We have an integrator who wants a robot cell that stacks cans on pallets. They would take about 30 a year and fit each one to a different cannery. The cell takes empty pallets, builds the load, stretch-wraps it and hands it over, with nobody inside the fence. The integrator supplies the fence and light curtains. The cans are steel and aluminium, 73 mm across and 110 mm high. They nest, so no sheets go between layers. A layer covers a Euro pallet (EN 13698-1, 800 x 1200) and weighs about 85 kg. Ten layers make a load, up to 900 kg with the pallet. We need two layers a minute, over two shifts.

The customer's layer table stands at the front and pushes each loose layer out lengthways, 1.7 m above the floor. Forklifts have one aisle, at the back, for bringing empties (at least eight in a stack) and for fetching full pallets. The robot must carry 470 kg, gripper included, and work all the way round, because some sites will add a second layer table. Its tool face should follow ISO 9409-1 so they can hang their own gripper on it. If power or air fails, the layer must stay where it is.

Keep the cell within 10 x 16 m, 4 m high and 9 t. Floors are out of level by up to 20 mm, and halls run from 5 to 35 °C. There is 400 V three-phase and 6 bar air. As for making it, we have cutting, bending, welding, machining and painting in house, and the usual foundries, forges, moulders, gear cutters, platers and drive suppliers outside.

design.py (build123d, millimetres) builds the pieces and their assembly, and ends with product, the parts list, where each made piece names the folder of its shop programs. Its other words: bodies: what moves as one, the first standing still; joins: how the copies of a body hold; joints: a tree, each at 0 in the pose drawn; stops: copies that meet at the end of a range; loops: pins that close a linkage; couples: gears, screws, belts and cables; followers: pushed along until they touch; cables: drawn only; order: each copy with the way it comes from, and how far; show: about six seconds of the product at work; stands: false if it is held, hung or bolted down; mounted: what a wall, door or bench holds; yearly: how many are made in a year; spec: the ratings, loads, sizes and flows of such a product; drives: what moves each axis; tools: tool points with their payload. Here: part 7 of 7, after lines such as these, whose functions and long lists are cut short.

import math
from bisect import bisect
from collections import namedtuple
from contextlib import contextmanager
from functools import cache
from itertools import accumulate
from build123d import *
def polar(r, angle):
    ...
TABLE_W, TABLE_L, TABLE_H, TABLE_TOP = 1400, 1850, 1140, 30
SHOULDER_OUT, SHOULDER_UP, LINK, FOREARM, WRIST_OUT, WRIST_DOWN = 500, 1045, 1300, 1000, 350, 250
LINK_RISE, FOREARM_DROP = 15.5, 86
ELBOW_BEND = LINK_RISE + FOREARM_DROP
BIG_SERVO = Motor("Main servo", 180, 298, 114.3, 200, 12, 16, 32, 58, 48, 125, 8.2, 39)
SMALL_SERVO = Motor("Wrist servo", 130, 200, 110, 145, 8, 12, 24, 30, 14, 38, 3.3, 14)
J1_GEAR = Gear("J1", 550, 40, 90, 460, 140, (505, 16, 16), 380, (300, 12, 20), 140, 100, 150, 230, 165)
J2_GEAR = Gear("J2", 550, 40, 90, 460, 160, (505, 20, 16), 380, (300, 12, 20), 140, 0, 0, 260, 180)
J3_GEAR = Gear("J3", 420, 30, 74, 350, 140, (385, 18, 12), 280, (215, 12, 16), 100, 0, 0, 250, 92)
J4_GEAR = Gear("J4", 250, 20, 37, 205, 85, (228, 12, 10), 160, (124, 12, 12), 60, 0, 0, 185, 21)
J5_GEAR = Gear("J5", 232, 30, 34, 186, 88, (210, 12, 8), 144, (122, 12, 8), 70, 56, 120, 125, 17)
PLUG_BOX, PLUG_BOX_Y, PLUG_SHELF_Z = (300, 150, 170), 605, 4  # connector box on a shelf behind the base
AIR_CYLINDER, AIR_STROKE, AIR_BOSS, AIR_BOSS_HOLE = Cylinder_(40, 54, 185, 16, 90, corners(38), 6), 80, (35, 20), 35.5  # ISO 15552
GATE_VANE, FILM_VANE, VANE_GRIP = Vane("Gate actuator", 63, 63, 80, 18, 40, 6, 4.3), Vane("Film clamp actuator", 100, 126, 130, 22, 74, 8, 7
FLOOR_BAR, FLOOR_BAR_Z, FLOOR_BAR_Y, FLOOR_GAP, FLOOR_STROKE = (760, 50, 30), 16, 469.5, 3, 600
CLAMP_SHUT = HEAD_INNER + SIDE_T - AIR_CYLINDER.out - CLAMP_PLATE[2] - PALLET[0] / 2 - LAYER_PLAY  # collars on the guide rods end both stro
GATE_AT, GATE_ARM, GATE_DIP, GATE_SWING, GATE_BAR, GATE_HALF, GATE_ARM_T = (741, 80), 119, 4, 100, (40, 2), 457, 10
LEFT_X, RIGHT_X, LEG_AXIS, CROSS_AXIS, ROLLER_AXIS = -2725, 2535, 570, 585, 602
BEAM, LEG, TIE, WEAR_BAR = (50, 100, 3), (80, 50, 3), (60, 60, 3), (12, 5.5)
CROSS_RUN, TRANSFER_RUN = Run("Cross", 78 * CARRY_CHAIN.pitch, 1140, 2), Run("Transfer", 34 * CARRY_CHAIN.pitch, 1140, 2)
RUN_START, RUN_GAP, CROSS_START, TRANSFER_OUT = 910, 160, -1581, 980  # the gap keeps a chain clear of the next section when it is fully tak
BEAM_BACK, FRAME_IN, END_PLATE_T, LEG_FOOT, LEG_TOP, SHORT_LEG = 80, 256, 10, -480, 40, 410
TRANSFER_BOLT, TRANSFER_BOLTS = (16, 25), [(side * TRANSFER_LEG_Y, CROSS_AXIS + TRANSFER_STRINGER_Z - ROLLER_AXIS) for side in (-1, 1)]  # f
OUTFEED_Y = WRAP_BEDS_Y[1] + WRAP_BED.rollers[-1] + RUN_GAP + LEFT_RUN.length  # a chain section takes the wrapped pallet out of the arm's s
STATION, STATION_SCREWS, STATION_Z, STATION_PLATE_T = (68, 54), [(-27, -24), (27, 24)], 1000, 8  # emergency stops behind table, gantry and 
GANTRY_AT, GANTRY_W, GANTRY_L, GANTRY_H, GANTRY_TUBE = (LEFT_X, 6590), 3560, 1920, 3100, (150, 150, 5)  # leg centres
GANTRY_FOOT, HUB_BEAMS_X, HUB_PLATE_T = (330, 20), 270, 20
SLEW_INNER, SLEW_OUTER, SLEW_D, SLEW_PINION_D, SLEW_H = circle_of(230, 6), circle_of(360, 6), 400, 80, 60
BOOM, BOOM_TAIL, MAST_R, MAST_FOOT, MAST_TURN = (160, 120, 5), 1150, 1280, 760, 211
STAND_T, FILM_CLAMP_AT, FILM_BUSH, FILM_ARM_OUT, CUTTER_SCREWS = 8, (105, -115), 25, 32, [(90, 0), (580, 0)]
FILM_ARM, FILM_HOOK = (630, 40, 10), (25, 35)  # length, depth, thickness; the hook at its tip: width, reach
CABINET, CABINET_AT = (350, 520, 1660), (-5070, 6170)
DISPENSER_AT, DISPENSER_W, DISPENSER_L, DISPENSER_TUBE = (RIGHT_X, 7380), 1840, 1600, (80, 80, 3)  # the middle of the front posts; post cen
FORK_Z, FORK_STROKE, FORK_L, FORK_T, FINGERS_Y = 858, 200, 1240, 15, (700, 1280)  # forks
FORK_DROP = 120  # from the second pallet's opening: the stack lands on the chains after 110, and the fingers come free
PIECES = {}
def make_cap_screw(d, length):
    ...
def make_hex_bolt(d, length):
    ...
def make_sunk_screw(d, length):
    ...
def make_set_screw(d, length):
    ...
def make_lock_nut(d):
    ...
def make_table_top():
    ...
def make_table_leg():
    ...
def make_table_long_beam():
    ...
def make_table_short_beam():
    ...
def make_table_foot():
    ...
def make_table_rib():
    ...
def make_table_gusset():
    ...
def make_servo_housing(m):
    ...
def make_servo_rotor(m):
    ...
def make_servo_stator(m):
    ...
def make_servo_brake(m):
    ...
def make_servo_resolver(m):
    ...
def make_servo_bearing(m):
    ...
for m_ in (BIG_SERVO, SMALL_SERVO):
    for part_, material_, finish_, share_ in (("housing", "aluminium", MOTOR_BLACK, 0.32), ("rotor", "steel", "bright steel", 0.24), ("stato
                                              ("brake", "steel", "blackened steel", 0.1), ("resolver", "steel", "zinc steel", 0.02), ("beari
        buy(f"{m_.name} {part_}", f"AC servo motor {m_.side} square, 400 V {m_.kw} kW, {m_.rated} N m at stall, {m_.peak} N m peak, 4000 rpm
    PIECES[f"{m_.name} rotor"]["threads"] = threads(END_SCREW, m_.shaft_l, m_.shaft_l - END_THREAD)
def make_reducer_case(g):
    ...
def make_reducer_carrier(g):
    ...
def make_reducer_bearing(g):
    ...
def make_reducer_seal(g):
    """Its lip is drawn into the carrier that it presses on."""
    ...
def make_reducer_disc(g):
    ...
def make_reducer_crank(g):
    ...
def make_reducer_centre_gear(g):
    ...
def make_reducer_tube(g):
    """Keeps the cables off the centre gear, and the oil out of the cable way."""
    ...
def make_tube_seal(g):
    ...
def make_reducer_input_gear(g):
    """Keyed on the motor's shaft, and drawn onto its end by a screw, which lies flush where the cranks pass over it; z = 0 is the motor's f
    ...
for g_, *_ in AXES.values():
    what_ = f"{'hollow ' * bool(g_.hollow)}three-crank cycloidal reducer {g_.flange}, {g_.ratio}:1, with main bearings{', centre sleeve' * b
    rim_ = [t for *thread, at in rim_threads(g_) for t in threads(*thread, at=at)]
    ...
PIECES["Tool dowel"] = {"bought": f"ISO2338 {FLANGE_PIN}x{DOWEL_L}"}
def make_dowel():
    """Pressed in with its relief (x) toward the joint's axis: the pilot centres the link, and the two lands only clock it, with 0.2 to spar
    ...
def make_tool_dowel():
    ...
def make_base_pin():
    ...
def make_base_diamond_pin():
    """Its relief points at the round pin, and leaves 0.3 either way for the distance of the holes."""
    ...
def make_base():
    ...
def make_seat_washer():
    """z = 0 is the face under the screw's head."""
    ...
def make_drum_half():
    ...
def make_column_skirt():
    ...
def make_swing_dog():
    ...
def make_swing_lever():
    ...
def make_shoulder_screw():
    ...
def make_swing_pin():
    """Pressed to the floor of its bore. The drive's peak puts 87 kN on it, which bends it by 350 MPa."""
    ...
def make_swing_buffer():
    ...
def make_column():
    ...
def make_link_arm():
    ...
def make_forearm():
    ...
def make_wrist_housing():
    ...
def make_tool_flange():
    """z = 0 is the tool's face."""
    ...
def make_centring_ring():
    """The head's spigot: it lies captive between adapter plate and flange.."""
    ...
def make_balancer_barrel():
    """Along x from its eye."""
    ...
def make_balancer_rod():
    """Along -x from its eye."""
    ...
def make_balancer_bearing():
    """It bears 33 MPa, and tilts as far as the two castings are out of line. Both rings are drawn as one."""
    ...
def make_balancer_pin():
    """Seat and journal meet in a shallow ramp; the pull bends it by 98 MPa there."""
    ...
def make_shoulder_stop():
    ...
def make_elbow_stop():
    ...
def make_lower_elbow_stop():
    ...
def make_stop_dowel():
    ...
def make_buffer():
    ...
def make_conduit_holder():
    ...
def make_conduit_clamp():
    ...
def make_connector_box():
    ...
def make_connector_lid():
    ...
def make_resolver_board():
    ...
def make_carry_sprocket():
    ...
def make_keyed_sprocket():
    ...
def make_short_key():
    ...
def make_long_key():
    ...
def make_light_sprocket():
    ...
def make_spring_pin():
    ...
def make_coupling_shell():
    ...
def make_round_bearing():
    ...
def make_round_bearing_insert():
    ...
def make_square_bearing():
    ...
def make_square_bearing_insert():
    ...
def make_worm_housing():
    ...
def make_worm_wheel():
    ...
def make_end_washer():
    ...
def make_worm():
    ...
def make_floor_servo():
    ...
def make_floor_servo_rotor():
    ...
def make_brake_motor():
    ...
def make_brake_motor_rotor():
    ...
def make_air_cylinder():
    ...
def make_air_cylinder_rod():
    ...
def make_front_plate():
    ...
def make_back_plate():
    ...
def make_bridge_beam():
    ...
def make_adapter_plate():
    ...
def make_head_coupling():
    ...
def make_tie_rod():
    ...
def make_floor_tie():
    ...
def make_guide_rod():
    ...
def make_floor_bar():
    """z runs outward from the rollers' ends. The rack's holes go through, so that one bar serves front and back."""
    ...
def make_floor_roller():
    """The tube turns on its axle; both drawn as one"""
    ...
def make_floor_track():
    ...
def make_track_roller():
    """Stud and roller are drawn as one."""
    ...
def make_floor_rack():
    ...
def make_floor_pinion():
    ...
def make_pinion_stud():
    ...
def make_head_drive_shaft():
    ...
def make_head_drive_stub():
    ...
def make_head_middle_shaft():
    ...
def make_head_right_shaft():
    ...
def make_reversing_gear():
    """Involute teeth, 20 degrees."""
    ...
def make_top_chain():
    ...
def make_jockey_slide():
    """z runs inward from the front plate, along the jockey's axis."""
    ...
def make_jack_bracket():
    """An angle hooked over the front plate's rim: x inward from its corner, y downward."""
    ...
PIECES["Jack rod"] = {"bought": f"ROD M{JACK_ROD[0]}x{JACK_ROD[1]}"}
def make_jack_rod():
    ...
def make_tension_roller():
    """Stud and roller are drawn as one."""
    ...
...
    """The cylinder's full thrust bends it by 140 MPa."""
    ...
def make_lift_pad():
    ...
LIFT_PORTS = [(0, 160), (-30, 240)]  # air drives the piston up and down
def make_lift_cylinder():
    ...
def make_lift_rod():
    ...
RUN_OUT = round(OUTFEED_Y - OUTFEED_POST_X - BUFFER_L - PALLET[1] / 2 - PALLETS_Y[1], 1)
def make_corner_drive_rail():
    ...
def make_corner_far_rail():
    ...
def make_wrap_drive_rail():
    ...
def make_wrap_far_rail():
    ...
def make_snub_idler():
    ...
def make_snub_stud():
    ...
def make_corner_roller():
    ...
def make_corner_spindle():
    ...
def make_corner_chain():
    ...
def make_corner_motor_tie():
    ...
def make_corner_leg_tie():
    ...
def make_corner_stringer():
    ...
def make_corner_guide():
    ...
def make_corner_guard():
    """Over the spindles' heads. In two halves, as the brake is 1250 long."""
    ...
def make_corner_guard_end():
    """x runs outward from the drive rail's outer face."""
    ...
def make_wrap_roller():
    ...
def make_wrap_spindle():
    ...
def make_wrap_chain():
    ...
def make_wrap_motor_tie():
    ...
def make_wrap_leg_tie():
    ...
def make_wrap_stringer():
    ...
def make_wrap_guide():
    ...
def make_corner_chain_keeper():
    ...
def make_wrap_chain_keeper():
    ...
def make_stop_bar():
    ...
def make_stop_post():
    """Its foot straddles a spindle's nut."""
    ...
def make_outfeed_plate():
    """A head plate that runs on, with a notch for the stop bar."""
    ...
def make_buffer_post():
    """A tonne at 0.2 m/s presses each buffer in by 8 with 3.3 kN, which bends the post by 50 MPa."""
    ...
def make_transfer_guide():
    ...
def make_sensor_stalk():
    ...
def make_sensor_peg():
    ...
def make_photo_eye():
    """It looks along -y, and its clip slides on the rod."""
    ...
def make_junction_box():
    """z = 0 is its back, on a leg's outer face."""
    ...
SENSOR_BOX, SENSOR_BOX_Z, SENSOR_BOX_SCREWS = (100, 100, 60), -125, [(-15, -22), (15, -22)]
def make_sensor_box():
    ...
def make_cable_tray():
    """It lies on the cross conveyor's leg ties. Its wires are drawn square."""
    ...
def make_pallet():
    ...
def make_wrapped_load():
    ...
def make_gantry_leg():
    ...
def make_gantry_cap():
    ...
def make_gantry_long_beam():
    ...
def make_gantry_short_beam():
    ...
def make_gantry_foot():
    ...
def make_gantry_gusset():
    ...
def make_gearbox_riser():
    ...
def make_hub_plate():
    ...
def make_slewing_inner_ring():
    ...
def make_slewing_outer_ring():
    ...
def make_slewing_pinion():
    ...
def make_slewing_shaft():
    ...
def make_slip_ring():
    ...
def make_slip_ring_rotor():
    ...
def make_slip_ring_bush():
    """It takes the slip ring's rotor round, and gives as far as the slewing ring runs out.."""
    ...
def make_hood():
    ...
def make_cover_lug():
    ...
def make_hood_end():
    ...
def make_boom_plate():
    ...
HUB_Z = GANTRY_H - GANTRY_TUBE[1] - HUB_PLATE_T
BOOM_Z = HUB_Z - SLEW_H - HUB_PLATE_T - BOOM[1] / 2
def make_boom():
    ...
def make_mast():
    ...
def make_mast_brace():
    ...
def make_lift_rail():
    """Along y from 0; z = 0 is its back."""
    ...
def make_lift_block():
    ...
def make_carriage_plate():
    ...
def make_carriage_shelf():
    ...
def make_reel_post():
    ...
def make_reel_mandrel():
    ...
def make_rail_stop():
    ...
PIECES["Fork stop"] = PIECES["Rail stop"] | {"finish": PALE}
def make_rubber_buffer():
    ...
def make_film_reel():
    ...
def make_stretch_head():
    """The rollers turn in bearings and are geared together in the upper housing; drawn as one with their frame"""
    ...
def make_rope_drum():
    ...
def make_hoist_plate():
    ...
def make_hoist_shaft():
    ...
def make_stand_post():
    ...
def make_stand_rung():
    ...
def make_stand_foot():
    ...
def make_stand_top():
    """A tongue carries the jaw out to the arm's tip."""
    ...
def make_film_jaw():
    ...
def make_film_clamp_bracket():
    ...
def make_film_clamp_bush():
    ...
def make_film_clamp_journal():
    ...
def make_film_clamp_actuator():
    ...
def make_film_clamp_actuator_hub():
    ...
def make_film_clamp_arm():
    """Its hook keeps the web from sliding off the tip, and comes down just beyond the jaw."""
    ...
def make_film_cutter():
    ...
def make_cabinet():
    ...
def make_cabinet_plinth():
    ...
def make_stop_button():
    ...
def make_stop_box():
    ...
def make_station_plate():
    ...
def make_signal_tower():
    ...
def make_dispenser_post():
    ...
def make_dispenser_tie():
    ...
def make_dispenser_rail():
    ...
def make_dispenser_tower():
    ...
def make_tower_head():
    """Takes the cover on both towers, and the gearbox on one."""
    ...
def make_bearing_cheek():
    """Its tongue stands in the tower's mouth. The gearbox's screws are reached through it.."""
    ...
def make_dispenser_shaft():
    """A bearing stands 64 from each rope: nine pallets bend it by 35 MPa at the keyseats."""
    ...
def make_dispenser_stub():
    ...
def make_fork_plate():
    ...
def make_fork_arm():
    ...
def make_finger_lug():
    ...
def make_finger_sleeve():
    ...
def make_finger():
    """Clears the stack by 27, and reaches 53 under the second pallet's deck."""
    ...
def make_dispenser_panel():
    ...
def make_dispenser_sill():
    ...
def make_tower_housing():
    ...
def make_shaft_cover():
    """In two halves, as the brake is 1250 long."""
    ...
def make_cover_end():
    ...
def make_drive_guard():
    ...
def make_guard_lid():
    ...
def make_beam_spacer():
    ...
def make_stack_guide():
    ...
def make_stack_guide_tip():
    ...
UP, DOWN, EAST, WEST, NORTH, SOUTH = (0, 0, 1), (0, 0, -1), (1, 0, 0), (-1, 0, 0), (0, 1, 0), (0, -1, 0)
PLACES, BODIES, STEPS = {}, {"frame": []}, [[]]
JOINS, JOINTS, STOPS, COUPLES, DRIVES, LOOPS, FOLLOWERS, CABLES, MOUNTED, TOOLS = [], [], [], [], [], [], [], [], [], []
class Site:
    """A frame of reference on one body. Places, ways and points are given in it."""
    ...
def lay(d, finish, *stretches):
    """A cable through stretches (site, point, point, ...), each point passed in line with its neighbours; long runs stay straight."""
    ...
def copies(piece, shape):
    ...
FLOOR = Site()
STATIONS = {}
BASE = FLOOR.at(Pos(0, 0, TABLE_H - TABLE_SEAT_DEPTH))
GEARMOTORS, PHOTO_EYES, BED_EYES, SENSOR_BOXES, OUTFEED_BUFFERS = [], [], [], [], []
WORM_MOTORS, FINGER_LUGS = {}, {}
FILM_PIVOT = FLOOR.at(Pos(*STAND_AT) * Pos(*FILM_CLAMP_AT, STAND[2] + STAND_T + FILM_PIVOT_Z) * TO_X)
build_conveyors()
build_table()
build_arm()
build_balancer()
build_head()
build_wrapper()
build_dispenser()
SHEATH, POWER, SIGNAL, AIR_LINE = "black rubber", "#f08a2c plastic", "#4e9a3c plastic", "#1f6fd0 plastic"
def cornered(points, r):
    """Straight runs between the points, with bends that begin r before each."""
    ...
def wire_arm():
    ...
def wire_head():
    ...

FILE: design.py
def wire_conveyors():
    """Each lead runs from the junction box along the leg ties, and leaves the bundle at its motor, eye or lift."""
    box_x, box_y, run_y, run_z, inward = CROSS_START + FRAME_IN + 185, -CROSS_RUN.gauge / 2 - BEAM[0] / 2 - LEG[1], -500, 304, 120
    leads = [(motor.point(-45 * way, -100, 330), motor.point(-150 * way, -100, 330)) for motor in GEARMOTORS for way in [1 if motor.way(EAST)[1] > -0.5 else -1]]
    ends = [(10, SHEATH, *lead) for lead in leads[:-3]]
    ends += [(5, SHEATH, eye.point(0, 30, 0), eye.point(0, 30, -270), (*eye.point(-120, -60, 0)[:2], run_z)) for eye in PHOTO_EYES[:-1]]
    ends += [(5, SHEATH, jack.point(30, -88, 200), jack.point(30, -200, 210)) for jack in map(Site, PLACES["Lift cylinder"])]  # reed switches
    ends += [(10, AIR_LINE, jack.point(x, -88, z), jack.point(x, -200, z + 10)) for x, z in LIFT_PORTS for jack in map(Site, PLACES["Lift cylinder"])]
    for way, leg_x in ((-1, LEFT_X + inward), (1, RIGHT_X - inward)):
        for k, (d, finish, *tail) in enumerate(end for end in ends if (end[2][0] - box_x) * way > 0):
            across, z, (x, y, _) = 11 * (k % 4) - 16, run_z + 10 * (k // 4), tail[-1]
            run = [(box_x + way * (50 - across), box_y, z), (box_x + way * (50 - across), run_y + across, z)]
            run += [(leg_x - way * across, run_y + across, z), (leg_x - way * across, y - 130, z)] if abs(x - leg_x) < 300 or y > RUN_START else [(x, run_y + across, z), (x, y - 130, z)]
            lay(d, finish, (FLOOR, *cornered(run, 70), *tail[::-1]))
    wall = CABINET_AT[0] + CABINET[0] / 2
    for k, (gland, (x, y, z)) in enumerate(leads[-3:]):  # the wrapper's beds and the outfeed are fed from the cabinet
        lay(10, SHEATH, (FLOOR, *cornered([(wall, 6380 + 12 * k, 150), (wall + 150, 6920 + 12 * k, 5), (-2950 + 12 * k, 6920 + 12 * k, 5), (-2950 + 12 * k, y - 200, 5), (x, y - 200, 5), (x, y - 100, z), gland], 60)))
    for eye in BED_EYES[:2]:
        x, y, _ = eye.point(0, 95, 0)
        lay(5, SHEATH, (FLOOR, *cornered([(box_x + math.copysign(8, x), box_y, 335), (box_x + math.copysign(8, x), y, 335), (x, y, 335), eye.point(0, 95, 10), eye.point(0, 42, 10)], 30)))
    for k, eye in enumerate(BED_EYES[2:] + PHOTO_EYES[-1:]):
        (x, y, _), lane, row = eye.point(0, 120, 0), -2900 + 7 * k, 6960 + 7 * k
        lay(5, SHEATH, (FLOOR, *cornered([(wall, 6380 + 7 * k, 180), (wall + 150, row, 3), (lane, row, 3), (lane, y - 150, 3), (x, y - 150, 3), (x, y, 300), eye.point(0, 120, 10), eye.point(0, 42, 10)], 40)))
    bundles = (SENSOR_BOXES[0].point(150, 0, 0)[0], run_y, run_z), (-2879, OUTFEED_Y - 700, 3), (RIGHT_X + DISPENSER_W / 2 + 55, 7788, 30)
    for box, bundle in zip(SENSOR_BOXES, bundles):  # the leads of eyes and switches are joined here
        gland = SENSOR_BOX[0] / 2 + 20
        for y in (-18, 18):
            lay(5, SHEATH, (box, (gland, y, 24), (gland + 50, y, 24)), (FLOOR, bundle))
    coil = [(x - 4230, y + 6300, 20 + 6 * k) for k in range(16) for x, y in [polar(260, 270 - 60 * k)]]
    lay(36, SHEATH, (FLOOR, (box_x - 137, box_y - 60, 240), (-1420, -730, 230), (-1750, -760, 250), (-2000, -600, 300), (-2300, -560, 295),
                     *cornered([(-2500, -560, 290), (-3090, -560, 200), (-3090, -200, 20), (-3090, 5900, 20), (-3900, 5880, 20)], 200), *coil, (wall + 250, 6250, 160), (wall, 6250, 200)))
    lay(12, AIR_LINE, (FLOOR, (box_x + 158, box_y - 60, 250), (box_x + 150, box_y - 70, 120), (box_x, box_y - 220, 8), (box_x - 250, box_y - 300, 6)))


def wire_wrapper_and_dispenser():
    wall, leg_x, leg_y = CABINET_AT[0] + CABINET[0] / 2, GANTRY_AT[0] - GANTRY_W / 2 + 40, GANTRY_AT[1] - GANTRY_L / 2 + GANTRY_TUBE[0] / 2 + 8
    hub, boom = FLOOR.at(Pos(*GANTRY_AT, HUB_Z + HUB_PLATE_T)), WORM_MOTORS["boom"]
    to_motor = lambda name: (WORM_MOTORS[name], (88, 90, 115), (88, 42, 115))
    for k, end in enumerate(((WORM_MOTORS["wrapper"], (-160, 60, 150), (-60, 125, 130), (60, 130, 115), *to_motor("wrapper")[1:]), (hub, (-110, -150, 110), (-40, -10, 70), (-35, 0, 5)))):
        x, z = leg_x + 14 * k, GANTRY_H - 40 - 14 * k
        lay(12, SHEATH, (FLOOR, *cornered([(wall, 6000 + 14 * k, 200), (x, 6000 + 14 * k, 200), (x, leg_y, 200), (x, leg_y, 2700), (x + 260, leg_y + 20, 2930), (x + 400, leg_y, z), (-3300, leg_y, z),
                                           (-3100, leg_y + 14 * k, GANTRY_H + 8), (-2850, leg_y + 100, GANTRY_H + 8), (-2850 + 14 * k, 6290, z)], 80)), end)
    lay(12, SHEATH, (boom, *cornered([(0, 0, HUB_Z - SLEW_H - 15), (0, 0, BOOM_Z), (MAST_R + 150, 0, BOOM_Z), (MAST_R + 340, -260, BOOM_Z - 60), (MAST_R + 330, -260, 2420)], 60)), to_motor("hoist"))
    lay(5, SHEATH, (boom, *cornered([(MAST_R, 0, BOOM_Z), (MAST_R + 110, 0, BOOM_Z), (MAST_R + 110, 95, BOOM_Z), (MAST_R - 40, 80, BOOM_Z)], 25)))  # the film-break switch
    lay(20, SHEATH, (FLOOR, (*CABINET_AT, 0), (*CABINET_AT, 100)))  # the mains, 5 x 6 mm2, rise inside the plinth
    clamp_x, clamp_y, _ = FILM_PIVOT.point(0, 0, 0)
    for finish, z in ((AIR_LINE, -110), (AIR_LINE, -85), (SHEATH, -60)):  # the film clamp's lines leave the conduit on the floor
        lay(6, finish, (FLOOR, (clamp_x + z, 5885, 20), (clamp_x + z, clamp_y - 125, 570)), (FILM_PIVOT, (-100, -5, z), (-FILM_VANE.body / 2, 0, z)))
    for finish, z in ((SHEATH, 0), (AIR_LINE, 10)):  # the hot wire and the jets
        out = FILM_ARM_OUT + FILM_ARM[2] + 10
        lay(6, finish, (FLOOR, (clamp_x + 95 + z, 5890, 20), (clamp_x + 95 + z, clamp_y - 90, 580)), (Site(FILM_PIVOT.place, "film clamp"), (0, 0, out + 45 + z), (95 + z, 0, out + 25 + z), (110 + z, 0, out)))
    side = RIGHT_X + DISPENSER_W / 2 + 60
    lay(12, SHEATH, (FLOOR, *cornered([(CROSS_START + FRAME_IN + 300, -645, 290), (CROSS_START + FRAME_IN + 300, -540, 304), (RIGHT_X - 85, -540, 304), (RIGHT_X - 85, 7280, 304), (RIGHT_X - 85, 7730, 8),
                                       (side, 7790, 8), (side + 160, 7790, 1250), (side + 160, 7691, 1350), (side + 160, 7691, 1600)], 80)), to_motor("dispenser"))
    for k, (d, finish, port) in enumerate(((8, AIR_LINE, -170), (8, AIR_LINE, -15), (6, SHEATH, -90))):  # the fingers' two air lines and their switches' lead, with a hanging loop to each fork
        x, y, tee = CROSS_START + FRAME_IN + 285 - 10 * k, -556 - 10 * k, (RIGHT_X - 70, 7830 + 12 * k, 304 + 10 * k)
        lay(d, finish, (FLOOR, *cornered([(x, -645, 316), (x, y, 316), (tee[0], y, tee[2]), tee], 60)))
        for way, (near, far) in FINGER_LUGS.items():
            lay(d, finish, (FLOOR, tee, (RIGHT_X + way * 600, tee[1], 304), (RIGHT_X + way * 720, tee[1], 620), (RIGHT_X + way * 720, tee[1] + 80, 640)), (near, (0, -420, port), (0, -120, port), (0, -27, port)))
            lay(d, finish, (near, (0, -60, port)), (far, (way * 60, -70, port), (0, -50, port), (0, -27, port)))


def wire_stops():
    """The three stop stations, and the head's air from the dump valve to the connector box."""
    box_x, box_y, wall = CROSS_START + FRAME_IN + 265, -CROSS_RUN.gauge / 2 - BEAM[0] / 2 - LEG[1], CABINET_AT[0] + CABINET[0] / 2
    glands = {name: site.point(0, -STATION[0] / 2 - 16, 20) for name, site in STATIONS.items()}
    x, y, _ = glands["table"]
    lay(7, SHEATH, (FLOOR, *cornered([glands["table"], (x, y, 360), (box_x, y, 360), (box_x, box_y, 360)], 60)))
    lay(10, AIR_LINE, (FLOOR, *cornered([(box_x + 15, box_y, 372), (box_x + 15, y - 15, 372), (x + 70, y - 15, 372), (x + 70, y - 15, 930), (-120, y - 15, 930), (-120, y - 15, TABLE_H + 60),
                                         (-120, PLUG_BOX_Y + PLUG_BOX[1] / 2, TABLE_H + 60)], 40)))
    x, y, _ = glands["gantry"]
    lay(7, SHEATH, (FLOOR, *cornered([glands["gantry"], (x, y, 200), (x, y + 130, 4), (wall + 100, y + 130, 4), (wall + 100, 6340, 4), (wall + 100, 6340, 250), (wall, 6340, 250)], 40)))
    x, y, _ = glands["dispenser"]
    lay(7, SHEATH, (FLOOR, *cornered([glands["dispenser"], (x, y, 200), (x + 130, y, 4), (x + 130, 7820, 4), (RIGHT_X - 100, 7820, 4), (RIGHT_X - 100, 7730, 4), (RIGHT_X - 85, 7280, 318), (RIGHT_X - 85, -528, 318),
                                      (box_x + 25, -528, 330), (box_x + 25, box_y, 330)], 40)))


wire_arm()
wire_head()
wire_conveyors()
wire_wrapper_and_dispenser()
wire_stops()


# ---------------------------------------------------------------- One layer is clamped, carried to the left corner and set down


def reach(radius, height):
    """J2 to J4 for the flange, level, at that radius and height above the floor."""
    out, up = radius - SHOULDER_OUT - WRIST_OUT, height + WRIST_DOWN - BASE.place.position.Z - SHOULDER_UP
    bend = math.acos((out**2 + up**2 - LINK**2 - FOREARM**2) / (2 * LINK * FOREARM))
    rise = math.atan2(up, out) + math.atan2(FOREARM * math.sin(bend), LINK + FOREARM * math.cos(bend))
    j2, j3 = round(math.degrees(rise) - LINK_RISE, 1), round(ELBOW_BEND - math.degrees(bend), 1)
    return {"J2": j2, "J3": j3, "J4": round(-j2 - j3, 1)}


def clamps(stroke):
    """The layer comes in by the right gate; the left one stays shut as its back stop."""
    return {"front clamp": stroke, "back clamp": stroke, "right gate": 0 if stroke else GATE_SWING}


def fingers(stroke):
    return {f"{side} fork finger {k}": stroke for side in ("left", "right") for k in (1, 2)}


CYCLE = [(1, reach(2400, 2100) | clamps(CLAMP_SHUT) | fingers(AIR_STROKE)), (1.7, reach(-LEFT_X, 2100) | {"J1": -90, "J5": 180, "right fork": FORK_STROKE}), (0.7, reach(-LEFT_X, 1260)),
         (1.8, {"floor": FLOOR_STROKE}), (0.7, reach(-LEFT_X, 2100) | clamps(0)), (1.8, reach(2400, 2100) | {"J1": 0, "J5": 0, "floor": 0, "right fork": -FORK_DROP}),
         (0.7, {"J2": 0, "J3": 0, "J4": 0, "film clamp": GATE_SWING} | fingers(0)), (0.6, {"right fork": 0, "film clamp": 0, "right gate": 0})]
RUNNING = {"wrapper arm": 40, "film carriage": 110, "cross conveyor motor": 180, "right corner motor": 300, "right conveyor 4 motor": 180}  # degrees or mm a second
LEAVING = {"finished pallet": 200, "wrap bed 2 motor": 300, "outfeed motor": -186}  # until the pallet is at the end stop


def running(clock):
    leaving = min(clock, int(RUN_OUT) / LEAVING["finished pallet"])
    return {joint: round(rate * time) for rates, time in ((RUNNING, clock), (LEAVING, leaving)) for joint, rate in rates.items()}


SHOW = [{"move": move | running(clock), "seconds": seconds} for (seconds, move), clock in zip(CYCLE, accumulate(s for s, _ in CYCLE))]

if __name__ == "__main__":
    assembly = Compound(children=[
        *copies("Cross beam", make_cross_beam()),  # Cross beam
        *copies("Tail plate", make_tail_plate()),  # Tail plate
        *copies("Head plate", make_head_plate()),  # Head plate
        *copies("Wide tie", make_wide_tie()),  # Wide tie
        *copies("Motor plate", make_motor_plate()),  # Motor plate
        *copies("Conveyor leg", make_conveyor_leg()),  # Conveyor leg
        *copies("Foot plate", make_foot_plate()),  # Foot plate
        *copies("Wide leg tie", make_wide_leg_tie()),  # Wide leg tie
        *copies("Cross stringer", make_cross_stringer()),  # Cross stringer
        *copies("Guide bracket", make_guide_bracket()),  # Guide bracket
        *copies("Cross guide", make_cross_guide()),  # Cross guide
        *copies("Guide plug", make_guide_plug()),  # Guide plug
        *copies("Sensor stalk", make_sensor_stalk()),  # Sensor stalk
        *copies("Lock nut M16", make_lock_nut(16)),  # Lock nut M16
        *copies("Jack foot", make_jack_foot()),  # Jack foot
        *copies("Photo eye", make_photo_eye()),  # Photo eye
        *copies("Junction box", make_junction_box()),  # Junction box
        *copies("Set screw M8x16", make_set_screw(8, 16)),  # Set screw M8x16
        *copies("Cable tray", make_cable_tray()),  # Cable tray
        *copies("Sensor box", make_sensor_box()),  # Sensor box
        *copies("Cross wear bar", make_cross_wear_bar()),  # Cross wear bar
        *copies("Sunk screw M4x12", make_sunk_screw(4, 12)),  # Sunk screw M4x12
        *copies("Carry sprocket", make_carry_sprocket()),  # Carry sprocket
        *copies("Cross shaft", make_cross_shaft()),  # Cross shaft
        *copies("Spring pin", make_spring_pin()),  # Spring pin
        *copies("Square bearing", make_square_bearing()),  # Square bearing
        *copies("Square bearing insert", make_square_bearing_insert()),  # Square bearing insert
        *copies("Set screw M6x6", make_set_screw(6, 6)),  # Set screw M6x6
        *copies("Cap screw M10x25", make_cap_screw(10, 25)),  # Cap screw M10x25
        *copies("Gearmotor", make_gearmotor()),  # Gearmotor
        *copies("Gearmotor shaft", make_gearmotor_shaft()),  # Gearmotor shaft
        *copies("Nut bar", make_nut_bar()),  # Nut bar
        *copies("Cap screw M10x35", make_cap_screw(10, 35)),  # Cap screw M10x35
        *copies("Motor chain", make_motor_chain()),  # Motor chain
        *copies("Idler stud", make_idler_stud()),  # Idler stud
        *copies("Idler", make_idler()),  # Idler
        *copies("Cross chain", make_cross_chain()),  # Cross chain
        *copies("Lift cylinder", make_lift_cylinder()),  # Lift cylinder
        *copies("Lift rod", make_lift_rod()),  # Lift rod
        *copies("Transfer beam", make_transfer_beam()),  # Transfer beam
        *copies("Lift hanger", make_lift_hanger()),  # Lift hanger
        *copies("Lift tie", make_lift_tie()),  # Lift tie
        *copies("Transfer guide", make_transfer_guide()),  # Transfer guide
        *copies("Lift pad", make_lift_pad()),  # Lift pad
        *copies("Transfer wear bar", make_transfer_wear_bar()),  # Transfer wear bar
        *copies("Transfer shaft", make_transfer_shaft()),  # Transfer shaft
        *copies("Transfer chain", make_transfer_chain()),  # Transfer chain
        *copies("Short leg", make_short_leg()),  # Short leg
        *copies("Transfer stringer", make_transfer_stringer()),  # Transfer stringer

        *copies("Hex bolt M16x25", make_hex_bolt(*TRANSFER_BOLT)),  # Hex bolt M16x25
        *copies("Corner drive rail", make_corner_drive_rail()),  # Corner drive rail
        *copies("Corner leg tie", make_corner_leg_tie()),  # Corner leg tie
        *copies("Corner stringer", make_corner_stringer()),  # Corner stringer
        *copies("Corner motor tie", make_corner_motor_tie()),  # Corner motor tie
        *copies("Corner far rail", make_corner_far_rail()),  # Corner far rail
        *copies("Bed gearmotor", make_bed_gearmotor()),  # Bed gearmotor
        *copies("Bed gearmotor shaft", make_bed_gearmotor_shaft()),  # Bed gearmotor shaft
        *copies("Light sprocket", make_light_sprocket()),  # Light sprocket
        *copies("Corner roller", make_corner_roller()),  # Corner roller
        *copies("Corner spindle", make_corner_spindle()),  # Corner spindle
        *copies("Lock nut M8", make_lock_nut(8)),  # Lock nut M8
        *copies("Snub stud", make_snub_stud()),  # Snub stud
        *copies("Snub idler", make_snub_idler()),  # Snub idler
        *copies("Lock nut M12", make_lock_nut(12)),  # Lock nut M12
        *copies("Corner chain", make_corner_chain()),  # Corner chain
        *copies("Corner guide", make_corner_guide()),  # Corner guide
        *copies("Stop bar", make_stop_bar()),  # Stop bar
        *copies("Stop post", make_stop_post()),  # Stop post
        *copies("Sensor peg", make_sensor_peg()),  # Sensor peg
        *copies("Corner chain keeper", make_corner_chain_keeper()),  # Corner chain keeper
        *copies("Cap screw M6x25", make_cap_screw(6, 25)),  # Cap screw M6x25
        *copies("Cap screw M8x12", make_cap_screw(8, 12)),  # Cap screw M8x12
        *copies("Cap screw M8x20", make_cap_screw(8, 20)),  # Cap screw M8x20
        *copies("Corner guard end", make_corner_guard_end()),  # Corner guard end
        *copies("Corner guard", make_corner_guard()),  # Corner guard
        *copies("Right beam", make_right_beam()),  # Right beam
        *copies("Narrow tie", make_narrow_tie()),  # Narrow tie
        *copies("Narrow leg tie", make_narrow_leg_tie()),  # Narrow leg tie
        *copies("Right stringer", make_right_stringer()),  # Right stringer
        *copies("Right guide", make_right_guide()),  # Right guide
        *copies("Right wear bar", make_right_wear_bar()),  # Right wear bar
        *copies("Right shaft", make_right_shaft()),  # Right shaft
        *copies("Right chain", make_right_chain()),  # Right chain
        *copies("Left beam", make_left_beam()),  # Left beam
        *copies("Half tie", make_half_tie()),  # Half tie
        *copies("Left stringer", make_left_stringer()),  # Left stringer
        *copies("Left guide", make_left_guide()),  # Left guide
        *copies("Deck plate", make_deck_plate()),  # Deck plate
        *copies("Left wear bar", make_left_wear_bar()),  # Left wear bar
        *copies("Keyed sprocket", make_keyed_sprocket()),  # Keyed sprocket
        *copies("Left shaft", make_left_shaft()),  # Left shaft
        *copies("Short key", make_short_key()),  # Short key
        *copies("Set screw M8x10", make_set_screw(8, 10)),  # Set screw M8x10
        *copies("Left chain", make_left_chain()),  # Left chain
        *copies("Pallet", make_pallet()),  # Pallet
        *copies("Wrap drive rail", make_wrap_drive_rail()),  # Wrap drive rail
        *copies("Wrap leg tie", make_wrap_leg_tie()),  # Wrap leg tie
        *copies("Wrap stringer", make_wrap_stringer()),  # Wrap stringer
        *copies("Wrap motor tie", make_wrap_motor_tie()),  # Wrap motor tie
        *copies("Wrap far rail", make_wrap_far_rail()),  # Wrap far rail
        *copies("Wrap roller", make_wrap_roller()),  # Wrap roller
        *copies("Wrap spindle", make_wrap_spindle()),  # Wrap spindle
        *copies("Wrap chain", make_wrap_chain()),  # Wrap chain
        *copies("Wrap guide", make_wrap_guide()),  # Wrap guide
        *copies("Wrap chain keeper", make_wrap_chain_keeper()),  # Wrap chain keeper
        *copies("Outfeed plate", make_outfeed_plate()),  # Outfeed plate
        *copies("Buffer post", make_buffer_post()),  # Buffer post
        *copies("Buffer", make_buffer()),  # Buffer
        *copies("Wrapped load", make_wrapped_load()),  # Wrapped load
        *copies("Table leg", make_table_leg()),  # Table leg
        *copies("Table short beam", make_table_short_beam()),  # Table short beam
        *copies("Table long beam", make_table_long_beam()),  # Table long beam
        *copies("Table foot", make_table_foot()),  # Table foot
        *copies("Table gusset", make_table_gusset()),  # Table gusset
        *copies("Table rib", make_table_rib()),  # Table rib
        *copies("Table top", make_table_top()),  # Table top
        *copies("Base pin", make_base_pin()),  # Base pin
        *copies("Base diamond pin", make_base_diamond_pin()),  # Base diamond pin
        *copies("Station plate", make_station_plate()),  # Station plate
        *copies("Stop box", make_stop_box()),  # Stop box
        *copies("Cap screw M4x14", make_cap_screw(4, 14)),  # Cap screw M4x14
        *copies("Stop button", make_stop_button()),  # Stop button
        *copies("Base", make_base()),  # Base
        *copies("Swing lever", make_swing_lever()),  # Swing lever
        *copies("Swing buffer", make_swing_buffer()),  # Swing buffer
        *copies("Swing pin", make_swing_pin()),  # Swing pin
        *copies("Shoulder screw", make_shoulder_screw()),  # Shoulder screw
        *copies("Column", make_column()),  # Column
        *copies("J1 tube seal", make_tube_seal(J1_GEAR)),  # J1 tube seal
        *copies("J1 reducer case", make_reducer_case(J1_GEAR)),  # J1 reducer case
        *copies("J1 reducer seal", make_reducer_seal(J1_GEAR)),  # J1 reducer seal
        *copies("J1 reducer bearing", make_reducer_bearing(J1_GEAR)),  # J1 reducer bearing
        *copies("J1 reducer carrier", make_reducer_carrier(J1_GEAR)),  # J1 reducer carrier
        *copies("J1 reducer disc", make_reducer_disc(J1_GEAR)),  # J1 reducer disc
        *copies("J1 reducer crank", make_reducer_crank(J1_GEAR)),  # J1 reducer crank
        *copies("J1 reducer centre gear", make_reducer_centre_gear(J1_GEAR)),  # J1 reducer centre gear
        *copies("J1 reducer tube", make_reducer_tube(J1_GEAR)),  # J1 reducer tube
        *copies("Cap screw M16x65", make_cap_screw(16, 65)),  # Cap screw M16x65
        *copies("Dowel", make_dowel()),  # Dowel
        *copies("J2 reducer case", make_reducer_case(J2_GEAR)),  # J2 reducer case
        *copies("J2 reducer seal", make_reducer_seal(J2_GEAR)),  # J2 reducer seal
        *copies("J2 reducer bearing", make_reducer_bearing(J2_GEAR)),  # J2 reducer bearing
        *copies("J2 reducer carrier", make_reducer_carrier(J2_GEAR)),  # J2 reducer carrier
        *copies("J2 reducer disc", make_reducer_disc(J2_GEAR)),  # J2 reducer disc
        *copies("J2 reducer crank", make_reducer_crank(J2_GEAR)),  # J2 reducer crank
        *copies("Column skirt", make_column_skirt()),  # Column skirt
        *copies("Swing dog", make_swing_dog()),  # Swing dog
        *copies("Cap screw M8x40", make_cap_screw(8, 40)),  # Cap screw M8x40
        *copies("Cap screw M12x45", make_cap_screw(12, 45)),  # Cap screw M12x45
        *copies("Seat washer", make_seat_washer()),  # Seat washer
        *copies("Cap screw M20x70", make_cap_screw(20, 70)),  # Cap screw M20x70
        *copies("Hex bolt M24x60", make_hex_bolt(24, 60)),  # Hex bolt M24x60
        *copies("Drum half", make_drum_half()),  # Drum half
        *copies("Cap screw M6x12", make_cap_screw(6, 12)),  # Cap screw M6x12
        *copies("Connector box", make_connector_box()),  # Connector box
        *copies("Cap screw M6x16", make_cap_screw(6, 16)),  # Cap screw M6x16
        *copies("Resolver board", make_resolver_board()),  # Resolver board
        *copies("Cap screw M3x8", make_cap_screw(3, 8)),  # Cap screw M3x8
        *copies("Connector lid", make_connector_lid()),  # Connector lid
        *copies("Cap screw M5x12", make_cap_screw(5, 12)),  # Cap screw M5x12
        *copies("Main servo housing", make_servo_housing(BIG_SERVO)),  # Main servo housing
        *copies("Main servo rotor", make_servo_rotor(BIG_SERVO)),  # Main servo rotor
        *copies("Main servo stator", make_servo_stator(BIG_SERVO)),  # Main servo stator
        *copies("Main servo brake", make_servo_brake(BIG_SERVO)),  # Main servo brake
        *copies("Main servo resolver", make_servo_resolver(BIG_SERVO)),  # Main servo resolver
        *copies("Main servo bearing", make_servo_bearing(BIG_SERVO)),  # Main servo bearing
        *copies("J1 reducer input gear", make_reducer_input_gear(J1_GEAR)),  # J1 reducer input gear
        *copies("Sunk screw M8x20", make_sunk_screw(8, 20)),  # Sunk screw M8x20
        *copies("Cap screw M12x30", make_cap_screw(12, 30)),  # Cap screw M12x30
        *copies("J2 reducer input gear", make_reducer_input_gear(J2_GEAR)),  # J2 reducer input gear
        *copies("Shoulder stop", make_shoulder_stop()),  # Shoulder stop
        *copies("Cap screw M12x70", make_cap_screw(12, 70)),  # Cap screw M12x70
        *copies("Stop dowel", make_stop_dowel()),  # Stop dowel
        *copies("Link arm", make_link_arm()),  # Link arm
        *copies("Forearm", make_forearm()),  # Forearm
        *copies("J3 reducer case", make_reducer_case(J3_GEAR)),  # J3 reducer case
        *copies("J3 reducer seal", make_reducer_seal(J3_GEAR)),  # J3 reducer seal
        *copies("J3 reducer bearing", make_reducer_bearing(J3_GEAR)),  # J3 reducer bearing
        *copies("J3 reducer carrier", make_reducer_carrier(J3_GEAR)),  # J3 reducer carrier
        *copies("J3 reducer disc", make_reducer_disc(J3_GEAR)),  # J3 reducer disc
        *copies("J3 reducer crank", make_reducer_crank(J3_GEAR)),  # J3 reducer crank
        *copies("Cap screw M12x50", make_cap_screw(12, 50)),  # Cap screw M12x50
        *copies("Elbow stop", make_elbow_stop()),  # Elbow stop
        *copies("Lower elbow stop", make_lower_elbow_stop()),  # Lower elbow stop
        *copies("Conduit holder", make_conduit_holder()),  # Conduit holder
        *copies("Conduit clamp", make_conduit_clamp()),  # Conduit clamp
        *copies("Cap screw M16x60", make_cap_screw(16, 60)),  # Cap screw M16x60
        *copies("J3 reducer input gear", make_reducer_input_gear(J3_GEAR)),  # J3 reducer input gear
        *copies("Cap screw M8x170", make_cap_screw(8, 170)),  # Cap screw M8x170
        *copies("Wrist housing", make_wrist_housing()),  # Wrist housing
        *copies("J5 tube seal", make_tube_seal(J5_GEAR)),  # J5 tube seal
        *copies("J4 reducer case", make_reducer_case(J4_GEAR)),  # J4 reducer case
        *copies("J4 reducer seal", make_reducer_seal(J4_GEAR)),  # J4 reducer seal
        *copies("J4 reducer bearing", make_reducer_bearing(J4_GEAR)),  # J4 reducer bearing
        *copies("J4 reducer carrier", make_reducer_carrier(J4_GEAR)),  # J4 reducer carrier
        *copies("J4 reducer disc", make_reducer_disc(J4_GEAR)),  # J4 reducer disc
        *copies("J4 reducer crank", make_reducer_crank(J4_GEAR)),  # J4 reducer crank
        *copies("J5 reducer case", make_reducer_case(J5_GEAR)),  # J5 reducer case
        *copies("J5 reducer seal", make_reducer_seal(J5_GEAR)),  # J5 reducer seal
        *copies("J5 reducer bearing", make_reducer_bearing(J5_GEAR)),  # J5 reducer bearing
        *copies("J5 reducer carrier", make_reducer_carrier(J5_GEAR)),  # J5 reducer carrier
        *copies("J5 reducer disc", make_reducer_disc(J5_GEAR)),  # J5 reducer disc
        *copies("J5 reducer crank", make_reducer_crank(J5_GEAR)),  # J5 reducer crank
        *copies("J5 reducer centre gear", make_reducer_centre_gear(J5_GEAR)),  # J5 reducer centre gear
        *copies("J5 reducer tube", make_reducer_tube(J5_GEAR)),  # J5 reducer tube
        *copies("Tool flange", make_tool_flange()),  # Tool flange
        *copies("Cap screw M8x25", make_cap_screw(8, 25)),  # Cap screw M8x25
        *copies("Tool dowel", make_tool_dowel()),  # Tool dowel
        *copies("Wrist servo housing", make_servo_housing(SMALL_SERVO)),  # Wrist servo housing
        *copies("Wrist servo rotor", make_servo_rotor(SMALL_SERVO)),  # Wrist servo rotor
        *copies("Wrist servo stator", make_servo_stator(SMALL_SERVO)),  # Wrist servo stator
        *copies("Wrist servo brake", make_servo_brake(SMALL_SERVO)),  # Wrist servo brake
        *copies("Wrist servo resolver", make_servo_resolver(SMALL_SERVO)),  # Wrist servo resolver
        *copies("Wrist servo bearing", make_servo_bearing(SMALL_SERVO)),  # Wrist servo bearing
        *copies("J4 reducer input gear", make_reducer_input_gear(J4_GEAR)),  # J4 reducer input gear
        *copies("Cap screw M8x35", make_cap_screw(8, 35)),  # Cap screw M8x35
        *copies("J5 reducer input gear", make_reducer_input_gear(J5_GEAR)),  # J5 reducer input gear
        *copies("Sunk screw M8x70", make_sunk_screw(8, 70)),  # Sunk screw M8x70
        *copies("Balancer barrel", make_balancer_barrel()),  # Balancer barrel
        *copies("Balancer rod", make_balancer_rod()),  # Balancer rod
        *copies("Balancer bearing", make_balancer_bearing()),  # Balancer bearing
        *copies("Balancer pin", make_balancer_pin()),  # Balancer pin
        *copies("Cap screw M10x100", make_cap_screw(10, 100)),  # Cap screw M10x100
        *copies("Adapter plate", make_adapter_plate()),  # Adapter plate
        *copies("Centring ring", make_centring_ring()),  # Centring ring
        *copies("Head coupling", make_head_coupling()),  # Head coupling
        *copies("Cap screw M6x30", make_cap_screw(6, 30)),  # Cap screw M6x30
        *copies("Cap screw M12x40", make_cap_screw(12, 40)),  # Cap screw M12x40
        *copies("Back plate", make_back_plate()),  # Back plate
        *copies("Floor track", make_floor_track()),  # Floor track
        *copies("Sunk screw M6x20", make_sunk_screw(6, 20)),  # Sunk screw M6x20
        *copies("Track roller", make_track_roller()),  # Track roller
        *copies("Pinion stud", make_pinion_stud()),  # Pinion stud
        *copies("Floor pinion", make_floor_pinion()),  # Floor pinion
        *copies("Gate bush", make_gate_bush()),  # Gate bush
        *copies("Tension roller", make_tension_roller()),  # Tension roller
        *copies("Air cylinder", make_air_cylinder()),  # Air cylinder
        *copies("Air cylinder rod", make_air_cylinder_rod()),  # Air cylinder rod
        *copies("Guide bush", make_guide_bush()),  # Guide bush
        *copies("Cap screw M6x20", make_cap_screw(6, 20)),  # Cap screw M6x20
        *copies("Guide rod", make_guide_rod()),  # Guide rod
        *copies("Stop collar", make_stop_collar()),  # Stop collar
        *copies("Cap screw M5x16", make_cap_screw(5, 16)),  # Cap screw M5x16
        *copies("Squaring plate", make_squaring_plate()),  # Squaring plate
        *copies("Bridge beam", make_bridge_beam()),  # Bridge beam
        *copies("Tie rod", make_tie_rod()),  # Tie rod
        *copies("Head drive shaft", make_head_drive_shaft()),  # Head drive shaft
        *copies("Head drive stub", make_head_drive_stub()),  # Head drive stub
        *copies("Coupling shell", make_coupling_shell()),  # Coupling shell
        *copies("Head middle shaft", make_head_middle_shaft()),  # Head middle shaft
        *copies("Reversing gear", make_reversing_gear()),  # Reversing gear
        *copies("Head right shaft", make_head_right_shaft()),  # Head right shaft
        *copies("Long key", make_long_key()),  # Long key
        *copies("Gate bar", make_gate_bar()),  # Gate bar
        *copies("Gate arm", make_gate_arm()),  # Gate arm
        *copies("Gate journal", make_gate_journal()),  # Gate journal
        *copies("Gate drive journal", make_gate_drive_journal()),  # Gate drive journal
        *copies("Gate actuator", make_gate_actuator()),  # Gate actuator
        *copies("Gate actuator hub", make_gate_actuator_hub()),  # Gate actuator hub
        *copies("Gate valve", make_gate_valve()),  # Gate valve
        *copies("Front plate", make_front_plate()),  # Front plate
        *copies("Worm housing", make_worm_housing()),  # Worm housing
        *copies("Worm wheel", make_worm_wheel()),  # Worm wheel
        *copies("Worm", make_worm()),  # Worm
        *copies("Sunk screw M8x25", make_sunk_screw(8, 25)),  # Sunk screw M8x25
        *copies("Floor switch", make_floor_switch()),  # Floor switch
        *copies("Terminal box", make_terminal_box()),  # Terminal box
        *copies("Clamp valve", make_clamp_valve()),  # Clamp valve
        *copies("Air manifold", make_air_manifold()),  # Air manifold
        *copies("Chain guide", make_chain_guide()),  # Chain guide
        *copies("Jockey slide", make_jockey_slide()),  # Jockey slide
        *copies("Jack bracket", make_jack_bracket()),  # Jack bracket
        *copies("Jack rod", make_jack_rod()),  # Jack rod
        *copies("Hex bolt M10x90", make_hex_bolt(10, 90)),  # Hex bolt M10x90
        *copies("End washer", make_end_washer()),  # End washer
        *copies("Floor servo", make_floor_servo()),  # Floor servo
        *copies("Floor servo rotor", make_floor_servo_rotor()),  # Floor servo rotor
        *copies("Round bearing", make_round_bearing()),  # Round bearing
        *copies("Round bearing insert", make_round_bearing_insert()),  # Round bearing insert
        *copies("Floor bar", make_floor_bar()),  # Floor bar
        *copies("Floor roller", make_floor_roller()),  # Floor roller
        *copies("Floor tie", make_floor_tie()),  # Floor tie
        *copies("Floor rack", make_floor_rack()),  # Floor rack
        *copies("Cap screw M8x30", make_cap_screw(8, 30)),  # Cap screw M8x30
        *copies("Top chain", make_top_chain()),  # Top chain
        *copies("Side chain", make_side_chain()),  # Side chain
        *copies("Lifting eye", make_lifting_eye()),  # Lifting eye
        *copies("Cable chain", make_cable_chain()),  # Cable chain
        *copies("Gantry leg", make_gantry_leg()),  # Gantry leg
        *copies("Gantry long beam", make_gantry_long_beam()),  # Gantry long beam
        *copies("Gantry short beam", make_gantry_short_beam()),  # Gantry short beam
        *copies("Gantry foot", make_gantry_foot()),  # Gantry foot
        *copies("Gantry cap", make_gantry_cap()),  # Gantry cap
        *copies("Gantry gusset", make_gantry_gusset()),  # Gantry gusset
        *copies("Hub plate", make_hub_plate()),  # Hub plate
        *copies("Lock nut M20", make_lock_nut(20)),  # Lock nut M20
        *copies("Hex bolt M20x80", make_hex_bolt(20, 80)),  # Hex bolt M20x80
        *copies("Slewing inner ring", make_slewing_inner_ring()),  # Slewing inner ring
        *copies("Slewing outer ring", make_slewing_outer_ring()),  # Slewing outer ring
        *copies("Slip ring", make_slip_ring()),  # Slip ring
        *copies("Slip ring rotor", make_slip_ring_rotor()),  # Slip ring rotor
        *copies("Gearbox riser", make_gearbox_riser()),  # Gearbox riser
        *copies("Cap screw M8x70", make_cap_screw(8, 70)),  # Cap screw M8x70
        *copies("Brake motor", make_brake_motor()),  # Brake motor
        *copies("Brake motor rotor", make_brake_motor_rotor()),  # Brake motor rotor
        *copies("Slewing shaft", make_slewing_shaft()),  # Slewing shaft
        *copies("Slewing pinion", make_slewing_pinion()),  # Slewing pinion
        *copies("Boom", make_boom()),  # Boom
        *copies("Boom plate", make_boom_plate()),  # Boom plate
        *copies("Mast", make_mast()),  # Mast
        *copies("Mast brace", make_mast_brace()),  # Mast brace
        *copies("Hoist plate", make_hoist_plate()),  # Hoist plate
        *copies("Hoist shaft", make_hoist_shaft()),  # Hoist shaft
        *copies("Rope drum", make_rope_drum()),  # Rope drum
        *copies("Rail stop", make_rail_stop()),  # Rail stop
        *copies("Rubber buffer", make_rubber_buffer()),  # Rubber buffer
        *copies("Lift rail", make_lift_rail()),  # Lift rail
        *copies("Lift block", make_lift_block()),  # Lift block
        *copies("Carriage plate", make_carriage_plate()),  # Carriage plate
        *copies("Carriage shelf", make_carriage_shelf()),  # Carriage shelf
        *copies("Reel post", make_reel_post()),  # Reel post
        *copies("Stretch head", make_stretch_head()),  # Stretch head
        *copies("Reel mandrel", make_reel_mandrel()),  # Reel mandrel
        *copies("Film reel", make_film_reel()),  # Film reel
        *copies("Slip ring bush", make_slip_ring_bush()),  # Slip ring bush
        *copies("Cover lug", make_cover_lug()),  # Cover lug
        *copies("Hood", make_hood()),  # Hood
        *copies("Hood end", make_hood_end()),  # Hood end
        *copies("Cap screw M6x10", make_cap_screw(6, 10)),  # Cap screw M6x10
        *copies("Stand top", make_stand_top()),  # Stand top
        *copies("Stand post", make_stand_post()),  # Stand post
        *copies("Stand rung", make_stand_rung()),  # Stand rung
        *copies("Stand foot", make_stand_foot()),  # Stand foot
        *copies("Film clamp bracket", make_film_clamp_bracket()),  # Film clamp bracket
        *copies("Film clamp bush", make_film_clamp_bush()),  # Film clamp bush
        *copies("Film jaw", make_film_jaw()),  # Film jaw
        *copies("Cap screw M8x16", make_cap_screw(8, 16)),  # Cap screw M8x16
        *copies("Film clamp arm", make_film_clamp_arm()),  # Film clamp arm
        *copies("Film clamp journal", make_film_clamp_journal()),  # Film clamp journal
        *copies("Film cutter", make_film_cutter()),  # Film cutter
        *copies("Cap screw M5x20", make_cap_screw(5, 20)),  # Cap screw M5x20
        *copies("Film clamp actuator", make_film_clamp_actuator()),  # Film clamp actuator
        *copies("Film clamp actuator hub", make_film_clamp_actuator_hub()),  # Film clamp actuator hub
        *copies("Cabinet plinth", make_cabinet_plinth()),  # Cabinet plinth
        *copies("Cabinet", make_cabinet()),  # Cabinet
        *copies("Signal tower", make_signal_tower()),  # Signal tower
        *copies("Dispenser post", make_dispenser_post()),  # Dispenser post
        *copies("Dispenser tie", make_dispenser_tie()),  # Dispenser tie
        *copies("Dispenser rail", make_dispenser_rail()),  # Dispenser rail
        *copies("Dispenser tower", make_dispenser_tower()),  # Dispenser tower
        *copies("Tower head", make_tower_head()),  # Tower head
        *copies("Bearing cheek", make_bearing_cheek()),  # Bearing cheek
        *copies("Fork stop", make_rail_stop()),  # Fork stop
        *copies("Dispenser sill", make_dispenser_sill()),  # Dispenser sill
        *copies("Dispenser panel", make_dispenser_panel()),  # Dispenser panel
        *copies("Beam spacer", make_beam_spacer()),  # Beam spacer
        *copies("Stack guide", make_stack_guide()),  # Stack guide
        *copies("Stack guide tip", make_stack_guide_tip()),  # Stack guide tip
        *copies("Tower housing", make_tower_housing()),  # Tower housing
        *copies("Sunk screw M8x60", make_sunk_screw(8, 60)),  # Sunk screw M8x60
        *copies("Dispenser stub", make_dispenser_stub()),  # Dispenser stub
        *copies("Dispenser shaft", make_dispenser_shaft()),  # Dispenser shaft
        *copies("Fork plate", make_fork_plate()),  # Fork plate
        *copies("Fork arm", make_fork_arm()),  # Fork arm
        *copies("Finger lug", make_finger_lug()),  # Finger lug
        *copies("Finger sleeve", make_finger_sleeve()),  # Finger sleeve
        *copies("Cap screw M6x35", make_cap_screw(6, 35)),  # Cap screw M6x35
        *copies("Finger", make_finger()),  # Finger
        *copies("Cap screw M10x30", make_cap_screw(10, 30)),  # Cap screw M10x30
        *copies("Shaft cover", make_shaft_cover()),  # Shaft cover
        *copies("Cover end", make_cover_end()),  # Cover end
        *copies("Drive guard", make_drive_guard()),  # Drive guard
        *copies("Guard lid", make_guard_lid()),  # Guard lid
    ])

product = {
    "name": "Can palletizing robot cell",
    "yearly": 30,
    "pieces": {name: PIECES[name] for name in PLACES},
    "bodies": BODIES,
    "joins": JOINS,  # every screw without a lock nut is set in thread locker
    "joints": JOINTS,
    "stops": STOPS,
    "loops": LOOPS,
    "couples": COUPLES,
    "followers": FOLLOWERS,
    "drives": DRIVES,
    "tools": TOOLS,

    # Rails. The arm's own controller is left out; its lines end at the connector box behind the base.
    #   400 V, 3 phases, 63 A, arm controller: one servo drive each for J1 to J3 (1.5 N m/A, 310 V at top speed; 32 A, 83 A peak, 4 x 6 mm2), J4 and J5
    #     (1.4 N m/A, 310 V; 10 A, 27 A peak, 4 x 2.5 mm2) and the floor servo (2.5 A, 7 A peak, orange, 4 x 1.5 mm2), through the motor socket.
    #   24 V, 16 A, arm controller: a brake output for each of the six (2 A, a pair in its power cable), six coils for the valves of the clamps and of each
    #     gate (0.1 A each; without power they stay as they are), and inputs for the floor switch and the clamps' and gates' switches, through the dress
    #     pack, the head coupling and the terminal box.
    #   24 V, 1 A, data socket: the resolver board, with a converter for each resolver; the floor encoder has the green cable.
    #   400 V, 3 phases, 32 A, cabinet, fed from a floor duct through its plinth: a motor breaker and a contactor for each of the 14 conveyor motors
    #     (1.6 A, 4 x 1.5 mm2; the rectifier in the motor's terminal box feeds its brake from two of the phases) and an inverter for the dispenser lift,
    #     through the junction box; inverters for the wrapper arm and, through the slip ring, its hoist (2.6 A).
    #   24 V, 10 A, cabinet, fingers, film break and film clamp; outputs for their valves, the air jets, the hot
    #     wire (4 A for a second), the signal tower and the filter fan. The wrapper starts only with a load centred and the eye at its exit clear.
    #   The safety relay has two-channel inputs for the four stop buttons, the arm's pendant, the fence's doors and the light curtains at dispenser and outfeed.
    #     It drops the contactors, the drives' torque and the dump valve, and every brake falls in.
    #   The three brake motors' encoders share their hybrid cables. Each power cable's earth core bonds its motor, and the frame under it.
    #   Air, 6 bar, all through the junction box's soft-start dump valve: by its valves to lifts, fingers and film clamp, and by the dress pack to the head.
    #     With the air dumped the head keeps its layer: the gates lie past centre, and check valves hold the clamps until they are vented by hand.
    # Chains, head and wrapper arm are open: the cell runs only inside an interlocked fence, which belongs to the line that it serves.
    "cables": CABLES,
    "order": STEPS[0],
    "show": SHOW,
    "spec": {"grams": 7400000, "volts": 400},  # an estimate: the arm's 2,200 kg with table, head, conveyors, dispenser and wrapper
    "stands": False,
    "mounted": MOUNTED,  # floor anchors are left out
}
